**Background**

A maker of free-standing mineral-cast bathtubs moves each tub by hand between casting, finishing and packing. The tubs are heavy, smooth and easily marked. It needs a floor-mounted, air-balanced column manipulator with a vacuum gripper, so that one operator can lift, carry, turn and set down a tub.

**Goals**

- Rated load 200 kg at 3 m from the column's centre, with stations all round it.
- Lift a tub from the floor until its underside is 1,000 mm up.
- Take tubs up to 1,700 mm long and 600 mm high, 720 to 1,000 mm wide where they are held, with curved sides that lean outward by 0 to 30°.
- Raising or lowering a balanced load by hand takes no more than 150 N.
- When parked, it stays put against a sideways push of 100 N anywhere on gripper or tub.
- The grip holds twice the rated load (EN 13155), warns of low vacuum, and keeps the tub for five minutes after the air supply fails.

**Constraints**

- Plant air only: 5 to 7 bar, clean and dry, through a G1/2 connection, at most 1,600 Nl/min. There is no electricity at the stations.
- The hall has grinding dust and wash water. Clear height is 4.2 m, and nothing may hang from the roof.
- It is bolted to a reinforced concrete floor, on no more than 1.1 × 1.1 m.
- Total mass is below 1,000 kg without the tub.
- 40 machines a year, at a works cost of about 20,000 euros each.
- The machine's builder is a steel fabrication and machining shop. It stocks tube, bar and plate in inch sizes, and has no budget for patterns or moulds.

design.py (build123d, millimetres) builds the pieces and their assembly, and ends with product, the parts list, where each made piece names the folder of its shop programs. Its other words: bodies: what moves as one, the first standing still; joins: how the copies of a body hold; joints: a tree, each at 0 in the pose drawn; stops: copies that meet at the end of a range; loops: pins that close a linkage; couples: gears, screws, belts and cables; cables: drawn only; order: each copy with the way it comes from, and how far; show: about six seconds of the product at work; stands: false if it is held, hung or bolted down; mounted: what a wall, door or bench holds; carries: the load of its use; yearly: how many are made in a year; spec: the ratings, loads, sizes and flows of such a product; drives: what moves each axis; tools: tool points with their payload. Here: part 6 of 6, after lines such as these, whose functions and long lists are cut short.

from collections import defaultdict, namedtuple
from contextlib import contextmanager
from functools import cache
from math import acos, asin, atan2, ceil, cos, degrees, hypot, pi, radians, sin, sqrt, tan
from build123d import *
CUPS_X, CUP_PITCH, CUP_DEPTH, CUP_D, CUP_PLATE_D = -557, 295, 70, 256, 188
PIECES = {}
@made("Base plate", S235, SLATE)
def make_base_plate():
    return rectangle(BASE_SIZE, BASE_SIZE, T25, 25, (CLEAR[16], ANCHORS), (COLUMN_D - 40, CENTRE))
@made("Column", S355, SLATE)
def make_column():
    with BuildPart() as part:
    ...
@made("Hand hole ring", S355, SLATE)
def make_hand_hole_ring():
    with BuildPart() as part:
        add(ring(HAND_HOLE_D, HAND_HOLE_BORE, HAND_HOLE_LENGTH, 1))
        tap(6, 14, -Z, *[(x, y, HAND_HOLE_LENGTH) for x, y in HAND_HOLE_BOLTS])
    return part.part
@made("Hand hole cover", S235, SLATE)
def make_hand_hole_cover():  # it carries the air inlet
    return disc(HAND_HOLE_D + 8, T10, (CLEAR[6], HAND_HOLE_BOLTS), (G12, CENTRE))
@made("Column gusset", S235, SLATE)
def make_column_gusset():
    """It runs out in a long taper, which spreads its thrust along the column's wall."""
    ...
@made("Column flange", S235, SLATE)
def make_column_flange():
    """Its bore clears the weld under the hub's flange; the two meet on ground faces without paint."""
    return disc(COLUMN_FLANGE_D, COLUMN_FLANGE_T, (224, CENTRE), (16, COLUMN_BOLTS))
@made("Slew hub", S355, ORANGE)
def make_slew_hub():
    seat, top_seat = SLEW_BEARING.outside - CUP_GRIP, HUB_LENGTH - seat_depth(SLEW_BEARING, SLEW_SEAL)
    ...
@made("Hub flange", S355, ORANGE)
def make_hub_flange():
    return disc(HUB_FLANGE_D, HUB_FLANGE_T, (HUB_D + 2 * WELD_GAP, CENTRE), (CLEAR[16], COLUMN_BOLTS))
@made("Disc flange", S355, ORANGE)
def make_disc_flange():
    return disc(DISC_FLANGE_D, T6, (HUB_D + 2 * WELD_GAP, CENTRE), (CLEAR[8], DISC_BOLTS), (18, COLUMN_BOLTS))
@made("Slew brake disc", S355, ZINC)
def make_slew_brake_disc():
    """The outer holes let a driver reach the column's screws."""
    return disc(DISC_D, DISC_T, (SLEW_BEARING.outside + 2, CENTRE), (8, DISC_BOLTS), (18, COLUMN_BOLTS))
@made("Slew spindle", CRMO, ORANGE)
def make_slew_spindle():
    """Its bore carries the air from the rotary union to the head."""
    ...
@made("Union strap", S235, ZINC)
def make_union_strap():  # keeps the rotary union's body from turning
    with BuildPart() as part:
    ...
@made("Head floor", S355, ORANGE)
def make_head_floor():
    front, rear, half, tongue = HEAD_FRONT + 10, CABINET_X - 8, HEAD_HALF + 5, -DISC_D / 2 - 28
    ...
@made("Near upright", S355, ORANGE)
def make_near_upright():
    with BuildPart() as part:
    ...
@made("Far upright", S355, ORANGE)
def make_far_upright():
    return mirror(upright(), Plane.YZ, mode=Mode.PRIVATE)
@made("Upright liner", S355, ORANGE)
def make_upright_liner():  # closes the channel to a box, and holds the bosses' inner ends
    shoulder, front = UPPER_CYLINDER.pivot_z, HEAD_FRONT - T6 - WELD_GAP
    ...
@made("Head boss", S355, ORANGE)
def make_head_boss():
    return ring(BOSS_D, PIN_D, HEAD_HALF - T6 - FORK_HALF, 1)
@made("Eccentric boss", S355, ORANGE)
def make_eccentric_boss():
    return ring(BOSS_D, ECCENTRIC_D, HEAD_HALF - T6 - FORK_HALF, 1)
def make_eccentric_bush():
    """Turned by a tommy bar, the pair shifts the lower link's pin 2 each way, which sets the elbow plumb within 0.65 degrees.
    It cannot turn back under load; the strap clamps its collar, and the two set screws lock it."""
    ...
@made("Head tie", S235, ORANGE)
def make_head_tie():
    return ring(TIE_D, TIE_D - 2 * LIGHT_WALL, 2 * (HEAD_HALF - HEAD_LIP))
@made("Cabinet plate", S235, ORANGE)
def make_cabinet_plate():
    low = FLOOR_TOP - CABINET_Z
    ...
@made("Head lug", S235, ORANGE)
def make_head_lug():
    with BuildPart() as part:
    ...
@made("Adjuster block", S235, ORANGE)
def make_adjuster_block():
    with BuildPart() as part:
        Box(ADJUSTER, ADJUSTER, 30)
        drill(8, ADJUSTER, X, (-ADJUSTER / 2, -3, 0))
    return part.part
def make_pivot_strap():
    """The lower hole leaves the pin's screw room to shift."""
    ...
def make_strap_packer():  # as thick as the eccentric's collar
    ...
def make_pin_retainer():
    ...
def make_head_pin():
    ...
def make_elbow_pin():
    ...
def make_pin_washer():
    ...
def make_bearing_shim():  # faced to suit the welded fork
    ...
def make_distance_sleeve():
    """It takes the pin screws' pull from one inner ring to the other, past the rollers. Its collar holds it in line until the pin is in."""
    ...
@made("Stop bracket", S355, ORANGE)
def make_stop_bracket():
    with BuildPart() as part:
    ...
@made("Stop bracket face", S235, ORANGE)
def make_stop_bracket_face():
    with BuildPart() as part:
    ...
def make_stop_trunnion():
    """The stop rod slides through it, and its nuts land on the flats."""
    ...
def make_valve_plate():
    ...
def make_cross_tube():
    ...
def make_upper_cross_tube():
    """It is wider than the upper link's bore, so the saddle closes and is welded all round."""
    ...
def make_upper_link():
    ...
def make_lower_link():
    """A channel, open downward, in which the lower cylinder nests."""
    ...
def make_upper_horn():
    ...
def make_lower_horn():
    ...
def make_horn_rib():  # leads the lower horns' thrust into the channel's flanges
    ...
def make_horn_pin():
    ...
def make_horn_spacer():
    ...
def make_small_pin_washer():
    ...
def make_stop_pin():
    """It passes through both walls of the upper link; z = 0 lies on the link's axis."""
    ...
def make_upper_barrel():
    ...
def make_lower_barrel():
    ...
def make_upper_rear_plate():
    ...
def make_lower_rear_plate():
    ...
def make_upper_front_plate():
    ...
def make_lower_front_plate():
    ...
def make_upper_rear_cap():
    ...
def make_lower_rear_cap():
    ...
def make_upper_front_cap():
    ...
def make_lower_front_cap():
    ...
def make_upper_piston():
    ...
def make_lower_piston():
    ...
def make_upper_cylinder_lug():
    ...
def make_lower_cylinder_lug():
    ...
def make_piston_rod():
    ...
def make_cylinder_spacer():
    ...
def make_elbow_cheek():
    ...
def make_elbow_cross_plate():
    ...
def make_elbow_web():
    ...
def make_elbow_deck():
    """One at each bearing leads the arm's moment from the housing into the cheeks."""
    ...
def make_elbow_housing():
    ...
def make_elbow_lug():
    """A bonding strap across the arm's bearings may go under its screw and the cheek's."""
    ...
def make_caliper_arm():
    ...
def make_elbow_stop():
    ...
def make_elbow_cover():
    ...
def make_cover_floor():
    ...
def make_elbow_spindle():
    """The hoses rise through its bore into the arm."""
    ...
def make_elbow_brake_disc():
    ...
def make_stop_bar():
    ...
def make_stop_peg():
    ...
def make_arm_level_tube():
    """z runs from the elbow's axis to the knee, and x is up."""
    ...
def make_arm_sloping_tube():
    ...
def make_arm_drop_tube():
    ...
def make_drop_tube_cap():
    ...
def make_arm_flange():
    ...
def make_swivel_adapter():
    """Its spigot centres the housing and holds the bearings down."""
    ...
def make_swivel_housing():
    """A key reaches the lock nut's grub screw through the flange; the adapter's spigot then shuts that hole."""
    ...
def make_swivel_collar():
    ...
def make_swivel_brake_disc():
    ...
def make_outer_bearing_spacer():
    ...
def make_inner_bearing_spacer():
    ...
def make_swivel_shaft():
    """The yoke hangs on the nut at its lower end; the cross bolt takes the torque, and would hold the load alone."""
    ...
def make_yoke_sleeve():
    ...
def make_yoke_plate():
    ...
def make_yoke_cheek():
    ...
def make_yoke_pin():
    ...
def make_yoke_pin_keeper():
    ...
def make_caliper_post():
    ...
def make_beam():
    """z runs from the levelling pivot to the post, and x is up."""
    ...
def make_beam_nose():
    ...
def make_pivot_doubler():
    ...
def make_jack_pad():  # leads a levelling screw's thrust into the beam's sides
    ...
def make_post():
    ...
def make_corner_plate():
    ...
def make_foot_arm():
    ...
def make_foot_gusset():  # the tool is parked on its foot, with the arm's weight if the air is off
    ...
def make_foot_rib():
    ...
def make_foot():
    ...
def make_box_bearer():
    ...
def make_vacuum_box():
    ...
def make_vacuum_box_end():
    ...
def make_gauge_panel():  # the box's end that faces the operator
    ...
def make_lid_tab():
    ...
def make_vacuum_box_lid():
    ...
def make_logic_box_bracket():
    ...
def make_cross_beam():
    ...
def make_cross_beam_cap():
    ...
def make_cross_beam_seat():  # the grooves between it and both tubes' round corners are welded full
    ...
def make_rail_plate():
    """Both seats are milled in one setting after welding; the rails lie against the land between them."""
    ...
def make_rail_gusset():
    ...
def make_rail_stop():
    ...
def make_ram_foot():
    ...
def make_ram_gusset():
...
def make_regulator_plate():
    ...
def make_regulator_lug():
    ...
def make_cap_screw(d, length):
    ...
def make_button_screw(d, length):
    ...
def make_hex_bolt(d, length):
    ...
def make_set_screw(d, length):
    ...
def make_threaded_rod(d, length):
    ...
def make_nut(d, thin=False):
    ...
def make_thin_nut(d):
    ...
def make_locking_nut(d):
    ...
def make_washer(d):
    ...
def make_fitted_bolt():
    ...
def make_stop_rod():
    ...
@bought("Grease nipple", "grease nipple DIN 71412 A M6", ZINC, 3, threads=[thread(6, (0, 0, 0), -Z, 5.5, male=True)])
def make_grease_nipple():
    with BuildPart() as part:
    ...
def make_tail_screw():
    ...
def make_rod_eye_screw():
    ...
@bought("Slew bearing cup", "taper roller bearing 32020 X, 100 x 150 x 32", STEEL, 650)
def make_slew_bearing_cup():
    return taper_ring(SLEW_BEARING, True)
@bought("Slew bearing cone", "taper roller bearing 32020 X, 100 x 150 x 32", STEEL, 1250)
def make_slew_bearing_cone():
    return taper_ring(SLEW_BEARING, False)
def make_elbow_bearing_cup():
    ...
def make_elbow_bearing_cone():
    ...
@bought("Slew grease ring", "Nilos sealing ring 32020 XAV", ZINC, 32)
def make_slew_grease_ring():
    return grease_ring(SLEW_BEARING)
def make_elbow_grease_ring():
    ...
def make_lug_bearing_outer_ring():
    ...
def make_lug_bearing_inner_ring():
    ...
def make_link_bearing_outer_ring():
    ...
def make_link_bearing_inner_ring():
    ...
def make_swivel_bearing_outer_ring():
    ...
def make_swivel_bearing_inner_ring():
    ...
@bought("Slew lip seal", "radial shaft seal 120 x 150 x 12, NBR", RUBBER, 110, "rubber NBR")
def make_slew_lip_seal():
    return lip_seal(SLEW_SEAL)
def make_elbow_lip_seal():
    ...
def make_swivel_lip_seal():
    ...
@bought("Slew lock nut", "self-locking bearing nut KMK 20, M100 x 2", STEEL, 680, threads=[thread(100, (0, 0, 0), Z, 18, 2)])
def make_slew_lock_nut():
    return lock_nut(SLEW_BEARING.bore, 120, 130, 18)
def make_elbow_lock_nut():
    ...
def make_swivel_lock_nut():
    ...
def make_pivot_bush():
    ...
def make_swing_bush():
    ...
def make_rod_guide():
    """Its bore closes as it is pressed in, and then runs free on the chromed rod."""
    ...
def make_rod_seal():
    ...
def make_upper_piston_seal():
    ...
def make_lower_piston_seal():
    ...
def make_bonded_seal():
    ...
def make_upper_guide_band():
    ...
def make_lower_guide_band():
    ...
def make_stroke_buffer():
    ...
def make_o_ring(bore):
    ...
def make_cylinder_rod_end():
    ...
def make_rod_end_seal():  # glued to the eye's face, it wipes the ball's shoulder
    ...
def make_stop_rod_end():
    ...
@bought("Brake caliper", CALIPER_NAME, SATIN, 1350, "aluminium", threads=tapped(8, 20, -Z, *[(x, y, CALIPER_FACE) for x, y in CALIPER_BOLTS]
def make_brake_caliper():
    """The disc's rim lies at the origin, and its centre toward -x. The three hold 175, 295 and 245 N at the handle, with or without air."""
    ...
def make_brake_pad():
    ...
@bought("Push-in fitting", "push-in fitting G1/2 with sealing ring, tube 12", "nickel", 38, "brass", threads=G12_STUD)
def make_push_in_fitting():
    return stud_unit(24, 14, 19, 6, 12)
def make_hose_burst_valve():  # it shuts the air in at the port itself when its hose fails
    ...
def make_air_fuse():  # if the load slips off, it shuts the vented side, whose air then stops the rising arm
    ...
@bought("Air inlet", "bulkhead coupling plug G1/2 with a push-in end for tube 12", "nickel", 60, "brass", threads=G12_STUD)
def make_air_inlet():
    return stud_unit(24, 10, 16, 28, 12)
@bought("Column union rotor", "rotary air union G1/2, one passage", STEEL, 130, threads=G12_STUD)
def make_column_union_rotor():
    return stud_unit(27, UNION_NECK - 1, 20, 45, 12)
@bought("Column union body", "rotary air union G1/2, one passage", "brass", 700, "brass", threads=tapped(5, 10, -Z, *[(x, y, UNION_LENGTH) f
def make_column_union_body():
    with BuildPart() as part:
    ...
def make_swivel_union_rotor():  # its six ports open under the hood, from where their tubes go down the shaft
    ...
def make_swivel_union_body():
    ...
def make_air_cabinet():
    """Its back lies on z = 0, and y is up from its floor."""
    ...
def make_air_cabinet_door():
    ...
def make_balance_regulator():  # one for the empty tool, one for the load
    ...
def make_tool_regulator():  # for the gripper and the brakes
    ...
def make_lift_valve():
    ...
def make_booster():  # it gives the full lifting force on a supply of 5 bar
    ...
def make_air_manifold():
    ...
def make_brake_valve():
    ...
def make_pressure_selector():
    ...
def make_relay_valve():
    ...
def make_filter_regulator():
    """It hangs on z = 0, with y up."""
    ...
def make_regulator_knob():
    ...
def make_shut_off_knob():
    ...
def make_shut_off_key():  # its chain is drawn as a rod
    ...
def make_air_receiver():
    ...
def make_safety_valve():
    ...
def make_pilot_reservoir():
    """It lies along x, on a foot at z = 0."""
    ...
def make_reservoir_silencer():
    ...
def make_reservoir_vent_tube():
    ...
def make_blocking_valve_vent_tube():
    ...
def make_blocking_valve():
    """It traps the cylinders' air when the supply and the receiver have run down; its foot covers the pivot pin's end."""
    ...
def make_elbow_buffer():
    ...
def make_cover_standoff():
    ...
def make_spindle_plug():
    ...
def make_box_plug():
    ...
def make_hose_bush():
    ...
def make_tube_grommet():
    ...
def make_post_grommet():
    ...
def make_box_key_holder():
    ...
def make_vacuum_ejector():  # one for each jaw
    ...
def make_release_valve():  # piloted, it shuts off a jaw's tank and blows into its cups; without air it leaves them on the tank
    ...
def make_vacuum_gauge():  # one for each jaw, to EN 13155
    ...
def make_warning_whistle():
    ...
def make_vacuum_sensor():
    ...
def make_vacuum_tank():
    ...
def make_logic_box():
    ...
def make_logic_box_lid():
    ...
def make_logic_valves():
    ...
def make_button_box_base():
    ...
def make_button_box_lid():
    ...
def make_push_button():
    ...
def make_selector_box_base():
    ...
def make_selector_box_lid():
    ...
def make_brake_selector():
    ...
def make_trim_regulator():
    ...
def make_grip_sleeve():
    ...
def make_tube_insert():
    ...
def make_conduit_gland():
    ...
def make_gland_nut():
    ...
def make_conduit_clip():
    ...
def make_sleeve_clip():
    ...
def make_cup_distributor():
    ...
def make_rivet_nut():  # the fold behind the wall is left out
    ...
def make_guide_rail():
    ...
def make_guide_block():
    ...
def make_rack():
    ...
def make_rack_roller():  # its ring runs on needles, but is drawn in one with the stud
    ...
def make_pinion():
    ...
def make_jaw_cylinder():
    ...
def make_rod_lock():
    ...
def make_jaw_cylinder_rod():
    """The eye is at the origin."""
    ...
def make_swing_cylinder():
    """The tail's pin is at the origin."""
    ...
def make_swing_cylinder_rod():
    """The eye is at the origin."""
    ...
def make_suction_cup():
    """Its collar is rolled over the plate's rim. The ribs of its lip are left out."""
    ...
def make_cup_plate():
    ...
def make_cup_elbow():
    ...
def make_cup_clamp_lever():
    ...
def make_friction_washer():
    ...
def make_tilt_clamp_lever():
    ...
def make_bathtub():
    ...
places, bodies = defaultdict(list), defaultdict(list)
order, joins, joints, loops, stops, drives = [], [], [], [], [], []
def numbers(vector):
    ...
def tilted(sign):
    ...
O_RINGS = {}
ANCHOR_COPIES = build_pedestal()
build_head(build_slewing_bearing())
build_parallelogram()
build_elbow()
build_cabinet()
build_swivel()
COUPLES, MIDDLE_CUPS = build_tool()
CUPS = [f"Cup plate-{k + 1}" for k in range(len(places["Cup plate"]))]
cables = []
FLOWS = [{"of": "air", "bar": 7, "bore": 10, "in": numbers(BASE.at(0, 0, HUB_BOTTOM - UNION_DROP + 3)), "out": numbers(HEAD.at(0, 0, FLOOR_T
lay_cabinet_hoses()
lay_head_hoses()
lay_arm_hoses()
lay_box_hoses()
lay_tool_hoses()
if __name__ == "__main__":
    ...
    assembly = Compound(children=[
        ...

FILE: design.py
        *[place * make_brake_pad() for place in places["Brake pad"]],  # Brake pad
        *[place * make_hex_bolt(8, 40) for place in places["Hex bolt M8x40"]],  # Hex bolt M8x40
        *[place * make_button_screw(6, 10) for place in places["Button screw M6x10, thread lock"]],  # Button screw M6x10, thread lock
        *[place * make_stop_trunnion() for place in places["Stop trunnion"]],  # Stop trunnion
        *[place * make_lower_barrel() for place in places["Lower barrel"]],  # Lower barrel
        *[place * make_lower_piston() for place in places["Lower piston"]],  # Lower piston
        *[place * make_lower_piston_seal() for place in places["Lower piston seal"]],  # Lower piston seal
        *[place * make_lower_guide_band() for place in places["Lower guide band"]],  # Lower guide band
        *[place * make_piston_rod() for place in places["Piston rod"]],  # Piston rod
        *[place * make_bonded_seal() for place in places["Bonded seal"]],  # Bonded seal
        *[place * make_hex_bolt(16, 45) for place in places["Hex bolt M16x45, thread lock"]],  # Hex bolt M16x45, thread lock
        *[place * make_lower_rear_cap() for place in places["Lower rear cap"]],  # Lower rear cap
        *[place * make_o_ring(O_RINGS["Lower cap seal"]) for place in places["Lower cap seal"]],  # Lower cap seal
        *[place * make_lower_front_cap() for place in places["Lower front cap"]],  # Lower front cap
        *[place * make_rod_guide() for place in places["Rod guide"]],  # Rod guide
        *[place * make_rod_seal() for place in places["Rod seal"]],  # Rod seal
        *[place * make_lower_front_plate() for place in places["Lower front plate"]],  # Lower front plate
        *[place * make_lower_rear_plate() for place in places["Lower rear plate"]],  # Lower rear plate
        *[place * make_lower_cylinder_lug() for place in places["Lower cylinder lug"]],  # Lower cylinder lug
        *[place * make_lug_bearing_outer_ring() for place in places["Lug bearing outer ring"]],  # Lug bearing outer ring
        *[place * make_lug_bearing_inner_ring() for place in places["Lug bearing inner ring"]],  # Lug bearing inner ring
        *[place * make_threaded_rod(12, 432) for place in places["Threaded rod M12x432"]],  # Threaded rod M12x432
        *[place * make_nut(12) for place in places["Nut M12"]],  # Nut M12
        *[place * make_hose_burst_valve() for place in places["Hose-burst valve"]],  # Hose-burst valve
        *[place * make_air_fuse() for place in places["Air fuse"]],  # Air fuse
        *[place * make_cylinder_rod_end() for place in places["Cylinder rod end"]],  # Cylinder rod end
        *[place * make_rod_end_seal() for place in places["Rod end seal"]],  # Rod end seal
        *[place * make_thin_nut(20) for place in places["Thin nut M20x1.5"]],  # Thin nut M20x1.5
        *[place * make_cylinder_spacer() for place in places["Cylinder spacer"]],  # Cylinder spacer
        *[place * make_head_pin() for place in places["Head pin"]],  # Head pin
        *[place * make_pin_washer() for place in places["Pin washer"]],  # Pin washer
        *[place * make_hex_bolt(12, 25) for place in places["Hex bolt M12x25, thread lock"]],  # Hex bolt M12x25, thread lock
        *[place * make_pin_retainer() for place in places["Pin retainer"]],  # Pin retainer
        *[place * make_cap_screw(6, 10) for place in places["Cap screw M6x10, thread lock"]],  # Cap screw M6x10, thread lock
        *[place * make_eccentric_bush() for place in places["Eccentric bush"]],  # Eccentric bush
        *[place * make_lower_link() for place in places["Lower link"]],  # Lower link
        *[place * make_cross_tube() for place in places["Cross tube"]],  # Cross tube
        *[place * make_lower_horn() for place in places["Lower horn"]],  # Lower horn
        *[place * make_horn_rib() for place in places["Horn rib"]],  # Horn rib
        *[place * make_sleeve_clip() for place in places["Sleeve clip"]],  # Sleeve clip
        *[place * make_button_screw(6, 12) for place in places["Button screw M6x12, thread lock"]],  # Button screw M6x12, thread lock
        *[place * make_distance_sleeve() for place in places["Distance sleeve"]],  # Distance sleeve
        *[place * make_link_bearing_outer_ring() for place in places["Link bearing outer ring"]],  # Link bearing outer ring
        *[place * make_link_bearing_inner_ring() for place in places["Link bearing inner ring"]],  # Link bearing inner ring
        *[place * make_bearing_shim() for place in places["Bearing shim"]],  # Bearing shim
        *[place * make_stop_rod() for place in places["Stop rod"]],  # Stop rod
        *[place * make_nut(20) for place in places["Nut M20x1.5"]],  # Nut M20x1.5
        *[place * make_upper_link() for place in places["Upper link"]],  # Upper link
        *[place * make_upper_cross_tube() for place in places["Upper cross tube"]],  # Upper cross tube
        *[place * make_upper_horn() for place in places["Upper horn"]],  # Upper horn
        *[place * make_stop_pin() for place in places["Stop pin"]],  # Stop pin
        *[place * make_horn_spacer() for place in places["Horn spacer"]],  # Horn spacer
        *[place * make_horn_pin() for place in places["Horn pin"]],  # Horn pin
        *[place * make_small_pin_washer() for place in places["Small pin washer"]],  # Small pin washer
        *[place * make_button_screw(8, 16) for place in places["Button screw M8x16, thread lock"]],  # Button screw M8x16, thread lock
        *[place * make_strap_packer() for place in places["Strap packer"]],  # Strap packer
        *[place * make_pivot_strap() for place in places["Pivot strap"]],  # Pivot strap
        *[place * make_washer(12) for place in places["Washer M12"]],  # Washer M12
        *[place * make_hex_bolt(12, 45) for place in places["Hex bolt M12x45, thread lock"]],  # Hex bolt M12x45, thread lock
        *[place * make_button_screw(6, 25) for place in places["Button screw M6x25, thread lock"]],  # Button screw M6x25, thread lock
        *[place * make_set_screw(8, 35) for place in places["Set screw M8x35, thread lock"]],  # Set screw M8x35, thread lock
        *[place * make_stop_rod_end() for place in places["Stop rod end"]],  # Stop rod end
        *[place * make_upper_barrel() for place in places["Upper barrel"]],  # Upper barrel
        *[place * make_upper_piston() for place in places["Upper piston"]],  # Upper piston
        *[place * make_upper_piston_seal() for place in places["Upper piston seal"]],  # Upper piston seal
        *[place * make_upper_guide_band() for place in places["Upper guide band"]],  # Upper guide band
        *[place * make_upper_rear_cap() for place in places["Upper rear cap"]],  # Upper rear cap
        *[place * make_o_ring(O_RINGS["Upper cap seal"]) for place in places["Upper cap seal"]],  # Upper cap seal
        *[place * make_stroke_buffer() for place in places["Stroke buffer"]],  # Stroke buffer
        *[place * make_upper_front_cap() for place in places["Upper front cap"]],  # Upper front cap
        *[place * make_upper_front_plate() for place in places["Upper front plate"]],  # Upper front plate
        *[place * make_upper_rear_plate() for place in places["Upper rear plate"]],  # Upper rear plate
        *[place * make_upper_cylinder_lug() for place in places["Upper cylinder lug"]],  # Upper cylinder lug
        *[place * make_threaded_rod(12, 500) for place in places["Threaded rod M12x500"]],  # Threaded rod M12x500
        *[place * make_blocking_valve() for place in places["Blocking valve"]],  # Blocking valve
        *[place * make_blocking_valve_vent_tube() for place in places["Blocking valve vent tube"]],  # Blocking valve vent tube
        *[place * make_cap_screw(6, 16) for place in places["Cap screw M6x16, thread lock"]],  # Cap screw M6x16, thread lock
        *[place * make_elbow_cross_plate() for place in places["Elbow cross plate"]],  # Elbow cross plate
        *[place * make_elbow_web() for place in places["Elbow web"]],  # Elbow web
        *[place * make_elbow_deck() for place in places["Elbow deck"]],  # Elbow deck
        *[place * make_elbow_housing() for place in places["Elbow housing"]],  # Elbow housing
        *[place * make_elbow_cheek() for place in places["Elbow cheek"]],  # Elbow cheek
        *[place * make_caliper_arm() for place in places["Caliper arm"]],  # Caliper arm
        *[place * make_elbow_lug() for place in places["Elbow lug"]],  # Elbow lug
        *[place * make_elbow_bearing_cup() for place in places["Elbow bearing cup"]],  # Elbow bearing cup
        *[place * make_elbow_bearing_cone() for place in places["Elbow bearing cone"]],  # Elbow bearing cone
        *[place * make_elbow_lip_seal() for place in places["Elbow lip seal"]],  # Elbow lip seal
        *[place * make_elbow_pin() for place in places["Elbow pin"]],  # Elbow pin
        *[place * make_elbow_stop() for place in places["Elbow stop"]],  # Elbow stop
        *[place * make_hex_bolt(8, 25) for place in places["Hex bolt M8x25, thread lock"]],  # Hex bolt M8x25, thread lock
        *[place * make_elbow_spindle() for place in places["Elbow spindle"]],  # Elbow spindle
        *[place * make_stop_bar() for place in places["Stop bar"]],  # Stop bar
        *[place * make_stop_peg() for place in places["Stop peg"]],  # Stop peg
        *[place * make_arm_level_tube() for place in places["Arm level tube"]],  # Arm level tube
        *[place * make_arm_sloping_tube() for place in places["Arm sloping tube"]],  # Arm sloping tube
        *[place * make_arm_drop_tube() for place in places["Arm drop tube"]],  # Arm drop tube
        *[place * make_drop_tube_cap() for place in places["Drop tube cap"]],  # Drop tube cap
        *[place * make_arm_flange() for place in places["Arm flange"]],  # Arm flange
        *[place * make_spindle_plug() for place in places["Spindle plug"]],  # Spindle plug
        *[place * make_elbow_buffer() for place in places["Elbow buffer"]],  # Elbow buffer
        *[place * make_elbow_brake_disc() for place in places["Elbow brake disc"]],  # Elbow brake disc
        *[place * make_elbow_grease_ring() for place in places["Elbow grease ring"]],  # Elbow grease ring
        *[place * make_elbow_lock_nut() for place in places["Elbow lock nut"]],  # Elbow lock nut
        *[place * make_cap_screw(8, 30) for place in places["Cap screw M8x30, thread lock"]],  # Cap screw M8x30, thread lock
        *[place * make_cover_standoff() for place in places["Cover standoff"]],  # Cover standoff
        *[place * make_elbow_cover() for place in places["Elbow cover"]],  # Elbow cover
        *[place * make_cover_floor() for place in places["Cover floor"]],  # Cover floor
        *[place * make_button_screw(5, 8) for place in places["Button screw M5x8"]],  # Button screw M5x8
        *[place * make_air_cabinet() for place in places["Air cabinet"]],  # Air cabinet
        *[place * make_tube_grommet() for place in places["Tube grommet"]],  # Tube grommet
        *[place * make_filter_regulator() for place in places["Filter regulator"]],  # Filter regulator
        *[place * make_regulator_knob() for place in places["Regulator knob"]],  # Regulator knob
        *[place * make_shut_off_knob() for place in places["Shut-off knob"]],  # Shut-off knob
        *[place * make_shut_off_key() for place in places["Shut-off key"]],  # Shut-off key
        *[place * make_air_receiver() for place in places["Air receiver"]],  # Air receiver
        *[place * make_safety_valve() for place in places["Safety valve"]],  # Safety valve
        *[place * make_pilot_reservoir() for place in places["Pilot reservoir"]],  # Pilot reservoir
        *[place * make_reservoir_silencer() for place in places["Reservoir silencer"]],  # Reservoir silencer
        *[place * make_reservoir_vent_tube() for place in places["Reservoir vent tube"]],  # Reservoir vent tube
        *[place * make_booster() for place in places["Booster"]],  # Booster
        *[place * make_valve_plate() for place in places["Valve plate"]],  # Valve plate
        *[place * make_brake_valve() for place in places["Brake valve"]],  # Brake valve
        *[place * make_tool_regulator() for place in places["Tool regulator"]],  # Tool regulator
        *[place * make_balance_regulator() for place in places["Balance regulator"]],  # Balance regulator
        *[place * make_air_manifold() for place in places["Air manifold"]],  # Air manifold
        *[place * make_pressure_selector() for place in places["Pressure selector"]],  # Pressure selector
        *[place * make_lift_valve() for place in places["Lift valve"]],  # Lift valve
        *[place * make_relay_valve() for place in places["Relay valve"]],  # Relay valve

        *[place * make_hose_bush() for place in places["Hose bush"]],  # Hose bush
        *[place * make_air_cabinet_door() for place in places["Air cabinet door"]],  # Air cabinet door
        *[place * make_swivel_housing() for place in places["Swivel housing"]],  # Swivel housing
        *[place * make_swivel_lip_seal() for place in places["Swivel lip seal"]],  # Swivel lip seal
        *[place * make_swivel_bearing_outer_ring() for place in places["Swivel bearing outer ring"]],  # Swivel bearing outer ring
        *[place * make_swivel_bearing_inner_ring() for place in places["Swivel bearing inner ring"]],  # Swivel bearing inner ring
        *[place * make_outer_bearing_spacer() for place in places["Outer bearing spacer"]],  # Outer bearing spacer
        *[place * make_inner_bearing_spacer() for place in places["Inner bearing spacer"]],  # Inner bearing spacer
        *[place * make_swivel_shaft() for place in places["Swivel shaft"]],  # Swivel shaft
        *[place * make_swivel_lock_nut() for place in places["Swivel lock nut"]],  # Swivel lock nut
        *[place * make_swivel_adapter() for place in places["Swivel adapter"]],  # Swivel adapter
        *[place * make_set_screw(6, 25) for place in places["Set screw M6x25, thread lock"]],  # Set screw M6x25, thread lock
        *[place * make_swivel_union_rotor() for place in places["Swivel union rotor"]],  # Swivel union rotor
        *[place * make_swivel_union_body() for place in places["Swivel union body"]],  # Swivel union body
        *[place * make_cap_screw(5, 12) for place in places["Cap screw M5x12"]],  # Cap screw M5x12
        *[place * make_swivel_collar() for place in places["Swivel collar"]],  # Swivel collar
        *[place * make_set_screw(10, 20) for place in places["Set screw M10x20, thread lock"]],  # Set screw M10x20, thread lock
        *[place * make_swivel_brake_disc() for place in places["Swivel brake disc"]],  # Swivel brake disc
        *[place * make_cap_screw(8, 25) for place in places["Cap screw M8x25, thread lock"]],  # Cap screw M8x25, thread lock
        *[place * make_yoke_plate() for place in places["Yoke plate"]],  # Yoke plate
        *[place * make_yoke_sleeve() for place in places["Yoke sleeve"]],  # Yoke sleeve
        *[place * make_yoke_cheek() for place in places["Yoke cheek"]],  # Yoke cheek
        *[place * make_fitted_bolt() for place in places["Fitted bolt"]],  # Fitted bolt
        *[place * make_locking_nut(12) for place in places["Locking nut M12"]],  # Locking nut M12
        *[place * make_caliper_post() for place in places["Caliper post"]],  # Caliper post
        *[place * make_hex_bolt(8, 90) for place in places["Hex bolt M8x90"]],  # Hex bolt M8x90
        *[place * make_beam() for place in places["Beam"]],  # Beam
        *[place * make_post() for place in places["Post"]],  # Post
        *[place * make_beam_nose() for place in places["Beam nose"]],  # Beam nose
        *[place * make_pivot_doubler() for place in places["Pivot doubler"]],  # Pivot doubler
        *[place * make_corner_plate() for place in places["Corner plate"]],  # Corner plate
        *[place * make_jack_pad() for place in places["Jack pad"]],  # Jack pad
        *[place * make_box_bearer() for place in places["Box bearer"]],  # Box bearer
        *[place * make_logic_box_bracket() for place in places["Logic box bracket"]],  # Logic box bracket
        *[place * make_foot_arm() for place in places["Foot arm"]],  # Foot arm
        *[place * make_foot() for place in places["Foot"]],  # Foot
        *[place * make_foot_rib() for place in places["Foot rib"]],  # Foot rib
        *[place * make_foot_gusset() for place in places["Foot gusset"]],  # Foot gusset
        *[place * make_cross_beam_seat() for place in places["Cross beam seat"]],  # Cross beam seat
        *[place * make_cross_beam() for place in places["Cross beam"]],  # Cross beam
        *[place * make_rail_plate() for place in places["Rail plate"]],  # Rail plate
        *[place * make_cross_beam_cap() for place in places["Cross beam cap"]],  # Cross beam cap
        *[place * make_rail_gusset() for place in places["Rail gusset"]],  # Rail gusset
        *[place * make_guard_post() for place in places["Guard post"]],  # Guard post
        *[place * make_pinion_post() for place in places["Pinion post"]],  # Pinion post
        *[place * make_ram_foot() for place in places["Ram foot"]],  # Ram foot
        *[place * make_ram_gusset() for place in places["Ram gusset"]],  # Ram gusset
        *[place * make_ram_saddle() for place in places["Ram saddle"]],  # Ram saddle
        *[place * make_post_grommet() for place in places["Post grommet"]],  # Post grommet
        *[place * make_rivet_nut() for place in places["Rivet nut"]],  # Rivet nut
        *[place * make_conduit_clip() for place in places["Conduit clip"]],  # Conduit clip
        *[place * make_button_screw(5, 16) for place in places["Button screw M5x16"]],  # Button screw M5x16
        *[place * make_handle_bow() for place in places["Handle bow"]],  # Handle bow
        *[place * make_handle_stub() for place in places["Handle stub"]],  # Handle stub
        *[place * make_clamp_plate() for place in places["Clamp plate"]],  # Clamp plate
        *[place * make_regulator_lug() for place in places["Regulator lug"]],  # Regulator lug
        *[place * make_handle_stile() for place in places["Handle stile"]],  # Handle stile
        *[place * make_handle_stay() for place in places["Handle stay"]],  # Handle stay
        *[place * make_handle_sill() for place in places["Handle sill"]],  # Handle sill
        *[place * make_tube_insert() for place in places["Tube insert"]],  # Tube insert
        *[place * make_grip_sleeve() for place in places["Grip sleeve"]],  # Grip sleeve
        *[place * make_grip_foot() for place in places["Grip foot"]],  # Grip foot
        *[place * make_button_box_base() for place in places["Button box base"]],  # Button box base
        *[place * make_button_box_lid() for place in places["Button box lid"]],  # Button box lid
        *[place * make_push_button() for place in places["Push button"]],  # Push button
        *[place * make_cap_screw(5, 30) for place in places["Cap screw M5x30"]],  # Cap screw M5x30
        *[place * make_button_screw(5, 30) for place in places["Button screw M5x30"]],  # Button screw M5x30
        *[place * make_nut(5) for place in places["Nut M5"]],  # Nut M5
        *[place * make_selector_box_base() for place in places["Selector box base"]],  # Selector box base
        *[place * make_selector_box_lid() for place in places["Selector box lid"]],  # Selector box lid
        *[place * make_brake_selector() for place in places["Brake selector"]],  # Brake selector
        *[place * make_regulator_plate() for place in places["Regulator plate"]],  # Regulator plate
        *[place * make_button_screw(5, 10) for place in places["Button screw M5x10"]],  # Button screw M5x10
        *[place * make_trim_regulator() for place in places["Trim regulator"]],  # Trim regulator
        *[place * make_cap_screw(5, 25) for place in places["Cap screw M5x25"]],  # Cap screw M5x25
        *[place * make_cap_screw(8, 130) for place in places["Cap screw M8x130"]],  # Cap screw M8x130
        *[place * make_nut(8) for place in places["Nut M8"]],  # Nut M8
        *[place * make_guide_rail() for place in places["Guide rail"]],  # Guide rail
        *[place * make_guide_block() for place in places["Guide block"]],  # Guide block
        *[place * make_rail_stop() for place in places["Rail stop"]],  # Rail stop
        *[place * make_cap_screw(5, 16) for place in places["Cap screw M5x16"]],  # Cap screw M5x16
        *[place * make_jaw_cylinder() for place in places["Jaw cylinder"]],  # Jaw cylinder
        *[place * make_rod_lock() for place in places["Rod lock"]],  # Rod lock
        *[place * make_jaw_cylinder_rod() for place in places["Jaw cylinder rod"]],  # Jaw cylinder rod
        *[place * make_cap_screw(8, 90) for place in places["Cap screw M8x90"]],  # Cap screw M8x90
        *[place * make_roller_bar() for place in places["Roller bar"]],  # Roller bar
        *[place * make_rack_roller() for place in places["Rack roller"]],  # Rack roller
        *[place * make_nut(6) for place in places["Nut M6"]],  # Nut M6
        *[place * make_pinion() for place in places["Pinion"]],  # Pinion
        *[place * make_carriage_tube() for place in places["Carriage tube"]],  # Carriage tube
        *[place * make_carriage_plate() for place in places["Carriage plate"]],  # Carriage plate
        *[place * make_carriage_cap() for place in places["Carriage cap"]],  # Carriage cap
        *[place * make_carriage_gusset() for place in places["Carriage gusset"]],  # Carriage gusset
        *[place * make_rack_holder() for place in places["Rack holder"]],  # Rack holder
        *[place * make_carriage_flange() for place in places["Carriage flange"]],  # Carriage flange
        *[place * make_ram_lug() for place in places["Ram lug"]],  # Ram lug
        *[place * make_ram_lug_web() for place in places["Ram lug web"]],  # Ram lug web
        *[place * make_ram_pin() for place in places["Ram pin"]],  # Ram pin
        *[place * make_washer(8) for place in places["Washer M8"]],  # Washer M8
        *[place * make_rack() for place in places["Rack"]],  # Rack
        *[place * make_cap_screw(6, 30) for place in places["Cap screw M6x30"]],  # Cap screw M6x30
        *[place * make_pinion_guard() for place in places["Pinion guard"]],  # Pinion guard
        *[place * make_jaw_tube() for place in places["Jaw tube"]],  # Jaw tube
        *[place * make_jaw_flange() for place in places["Jaw flange"]],  # Jaw flange
        *[place * make_index_plate() for place in places["Index plate"]],  # Index plate
        *[place * make_tilt_pin() for place in places["Tilt pin"]],  # Tilt pin
        *[place * make_quadrant() for place in places["Quadrant"]],  # Quadrant
        *[place * make_tilt_hub() for place in places["Tilt hub"]],  # Tilt hub
        *[place * make_jaw_arm() for place in places["Jaw arm"]],  # Jaw arm
        *[place * make_jaw_arm_cap() for place in places["Jaw arm cap"]],  # Jaw arm cap
        *[place * make_hub_plate() for place in places["Hub plate"]],  # Hub plate
        *[place * make_upper_head_plate() for place in places["Upper head plate"]],  # Upper head plate
        *[place * make_tail_post() for place in places["Tail post"]],  # Tail post
        *[place * make_middle_cup_holder() for place in places["Middle cup holder"]],  # Middle cup holder
        *[place * make_lower_head_plate() for place in places["Lower head plate"]],  # Lower head plate
        *[place * make_pivot_bush() for place in places["Pivot bush"]],  # Pivot bush
        *[place * make_cup_distributor() for place in places["Cup distributor"]],  # Cup distributor
        *[place * make_suction_cup() for place in places["Suction cup"]],  # Suction cup
        *[place * make_cup_plate() for place in places["Cup plate"]],  # Cup plate
        *[place * make_cup_elbow() for place in places["Cup elbow"]],  # Cup elbow
        *[place * make_swing_cylinder() for place in places["Swing cylinder"]],  # Swing cylinder
        *[place * make_swing_cylinder_rod() for place in places["Swing cylinder rod"]],  # Swing cylinder rod
        *[place * make_tail_screw() for place in places["Tail screw"]],  # Tail screw
        *[place * make_swing_hub() for place in places["Swing hub"]],  # Swing hub
        *[place * make_lower_swing_bar() for place in places["Lower swing bar"]],  # Lower swing bar
        *[place * make_upper_swing_bar() for place in places["Upper swing bar"]],  # Upper swing bar
        *[place * make_swing_bush() for place in places["Swing bush"]],  # Swing bush
        *[place * make_holder_stop() for place in places["Holder stop"]],  # Holder stop
        *[place * make_outer_cup_holder() for place in places["Outer cup holder"]],  # Outer cup holder
        *[place * make_friction_washer() for place in places["Friction washer"]],  # Friction washer
        *[place * make_cup_clamp_lever() for place in places["Cup clamp lever"]],  # Cup clamp lever
        *[place * make_swing_pin() for place in places["Swing pin"]],  # Swing pin
        *[place * make_swing_pin_keeper() for place in places["Swing pin keeper"]],  # Swing pin keeper
        *[place * make_rod_eye_screw() for place in places["Rod eye screw"]],  # Rod eye screw
        *[place * make_clamp_spacer() for place in places["Clamp spacer"]],  # Clamp spacer
        *[place * make_tilt_clamp_bolt() for place in places["Tilt clamp bolt"]],  # Tilt clamp bolt
        *[place * make_tilt_clamp_lever() for place in places["Tilt clamp lever"]],  # Tilt clamp lever
        *[place * make_vacuum_box() for place in places["Vacuum box"]],  # Vacuum box
        *[place * make_gauge_panel() for place in places["Gauge panel"]],  # Gauge panel
        *[place * make_lid_tab() for place in places["Lid tab"]],  # Lid tab
        *[place * make_vacuum_box_end() for place in places["Vacuum box end"]],  # Vacuum box end
        *[place * make_conduit_gland() for place in places["Conduit gland"]],  # Conduit gland
        *[place * make_gland_nut() for place in places["Gland nut"]],  # Gland nut
        *[place * make_vacuum_gauge() for place in places["Vacuum gauge"]],  # Vacuum gauge
        *[place * make_warning_whistle() for place in places["Warning whistle"]],  # Warning whistle
        *[place * make_vacuum_tank() for place in places["Vacuum tank"]],  # Vacuum tank
        *[place * make_vacuum_sensor() for place in places["Vacuum sensor"]],  # Vacuum sensor
        *[place * make_release_valve() for place in places["Release valve"]],  # Release valve
        *[place * make_vacuum_ejector() for place in places["Vacuum ejector"]],  # Vacuum ejector
        *[place * make_box_plug() for place in places["Box plug"]],  # Box plug
        *[place * make_box_key_holder() for place in places["Box key holder"]],  # Box key holder
        *[place * make_button_screw(5, 12) for place in places["Button screw M5x12"]],  # Button screw M5x12
        *[place * make_vacuum_box_lid() for place in places["Vacuum box lid"]],  # Vacuum box lid
        *[place * make_logic_box() for place in places["Logic box"]],  # Logic box
        *[place * make_button_screw(6, 16) for place in places["Button screw M6x16, nylon patch"]],  # Button screw M6x16, nylon patch
        *[place * make_logic_valves() for place in places["Logic valves"]],  # Logic valves
        *[place * make_logic_box_lid() for place in places["Logic box lid"]],  # Logic box lid
        *[place * make_yoke_pin() for place in places["Yoke pin"]],  # Yoke pin
        *[place * make_yoke_pin_keeper() for place in places["Yoke pin keeper"]],  # Yoke pin keeper
        *[place * make_cap_screw(6, 12) for place in places["Cap screw M6x12, thread lock"]],  # Cap screw M6x12, thread lock
        *[place * make_set_screw(12, 55) for place in places["Set screw M12x55"]],  # Set screw M12x55
        *[place * make_bathtub() for place in places["Bathtub"]],  # Bathtub
    ])

product = {
    "name": "Pneumatic column manipulator with vacuum gripper for bathtubs",
    "yearly": 40,
    "pieces": PIECES,
    "bodies": dict(bodies),
    "joins": joins,
    "joints": joints,
    "loops": loops,
    "couples": COUPLES,
    "stops": stops,
    "drives": drives,
    "tools": [{"on": MIDDLE_CUPS[0], "at": numbers(tilted(1).at(CUPS_X, CUP_SEAT + CUP_DEPTH, 0)), "payload_kg": 200}],
    "cables": cables,
    "order": order,
    "carries": [{"on": CUPS, "newtons": 1962}],  # at 60 % vacuum and a friction of 0.5 the six cups hold 7600
    "spec": {"grams": 800000,
             "mates": [["Air inlet-1", "G1/2"]],
             "flows": FLOWS,
             "loads": [{"in": "Upper barrel-1", "bar": 10}, {"in": "Lower barrel-1", "bar": 10}]},  # the safety valve's setting
    "stands": False,
    "mounted": ANCHOR_COPIES,
    "show": [{"move": {"lift": -28}, "seconds": 1.2},
             {"move": {"near jaw": 200}, "seconds": 0.7},
             {"move": {"near jaw": 0}, "seconds": 0.7},
             {"move": {"lift": 18}, "seconds": 1.5},
             {"move": {"slew": 50, "elbow": -45, "swivel": 70}, "seconds": 1.8},
             {"move": {"slew": 0, "elbow": 0, "swivel": 0, "lift": 0}, "seconds": 1.5}],
}
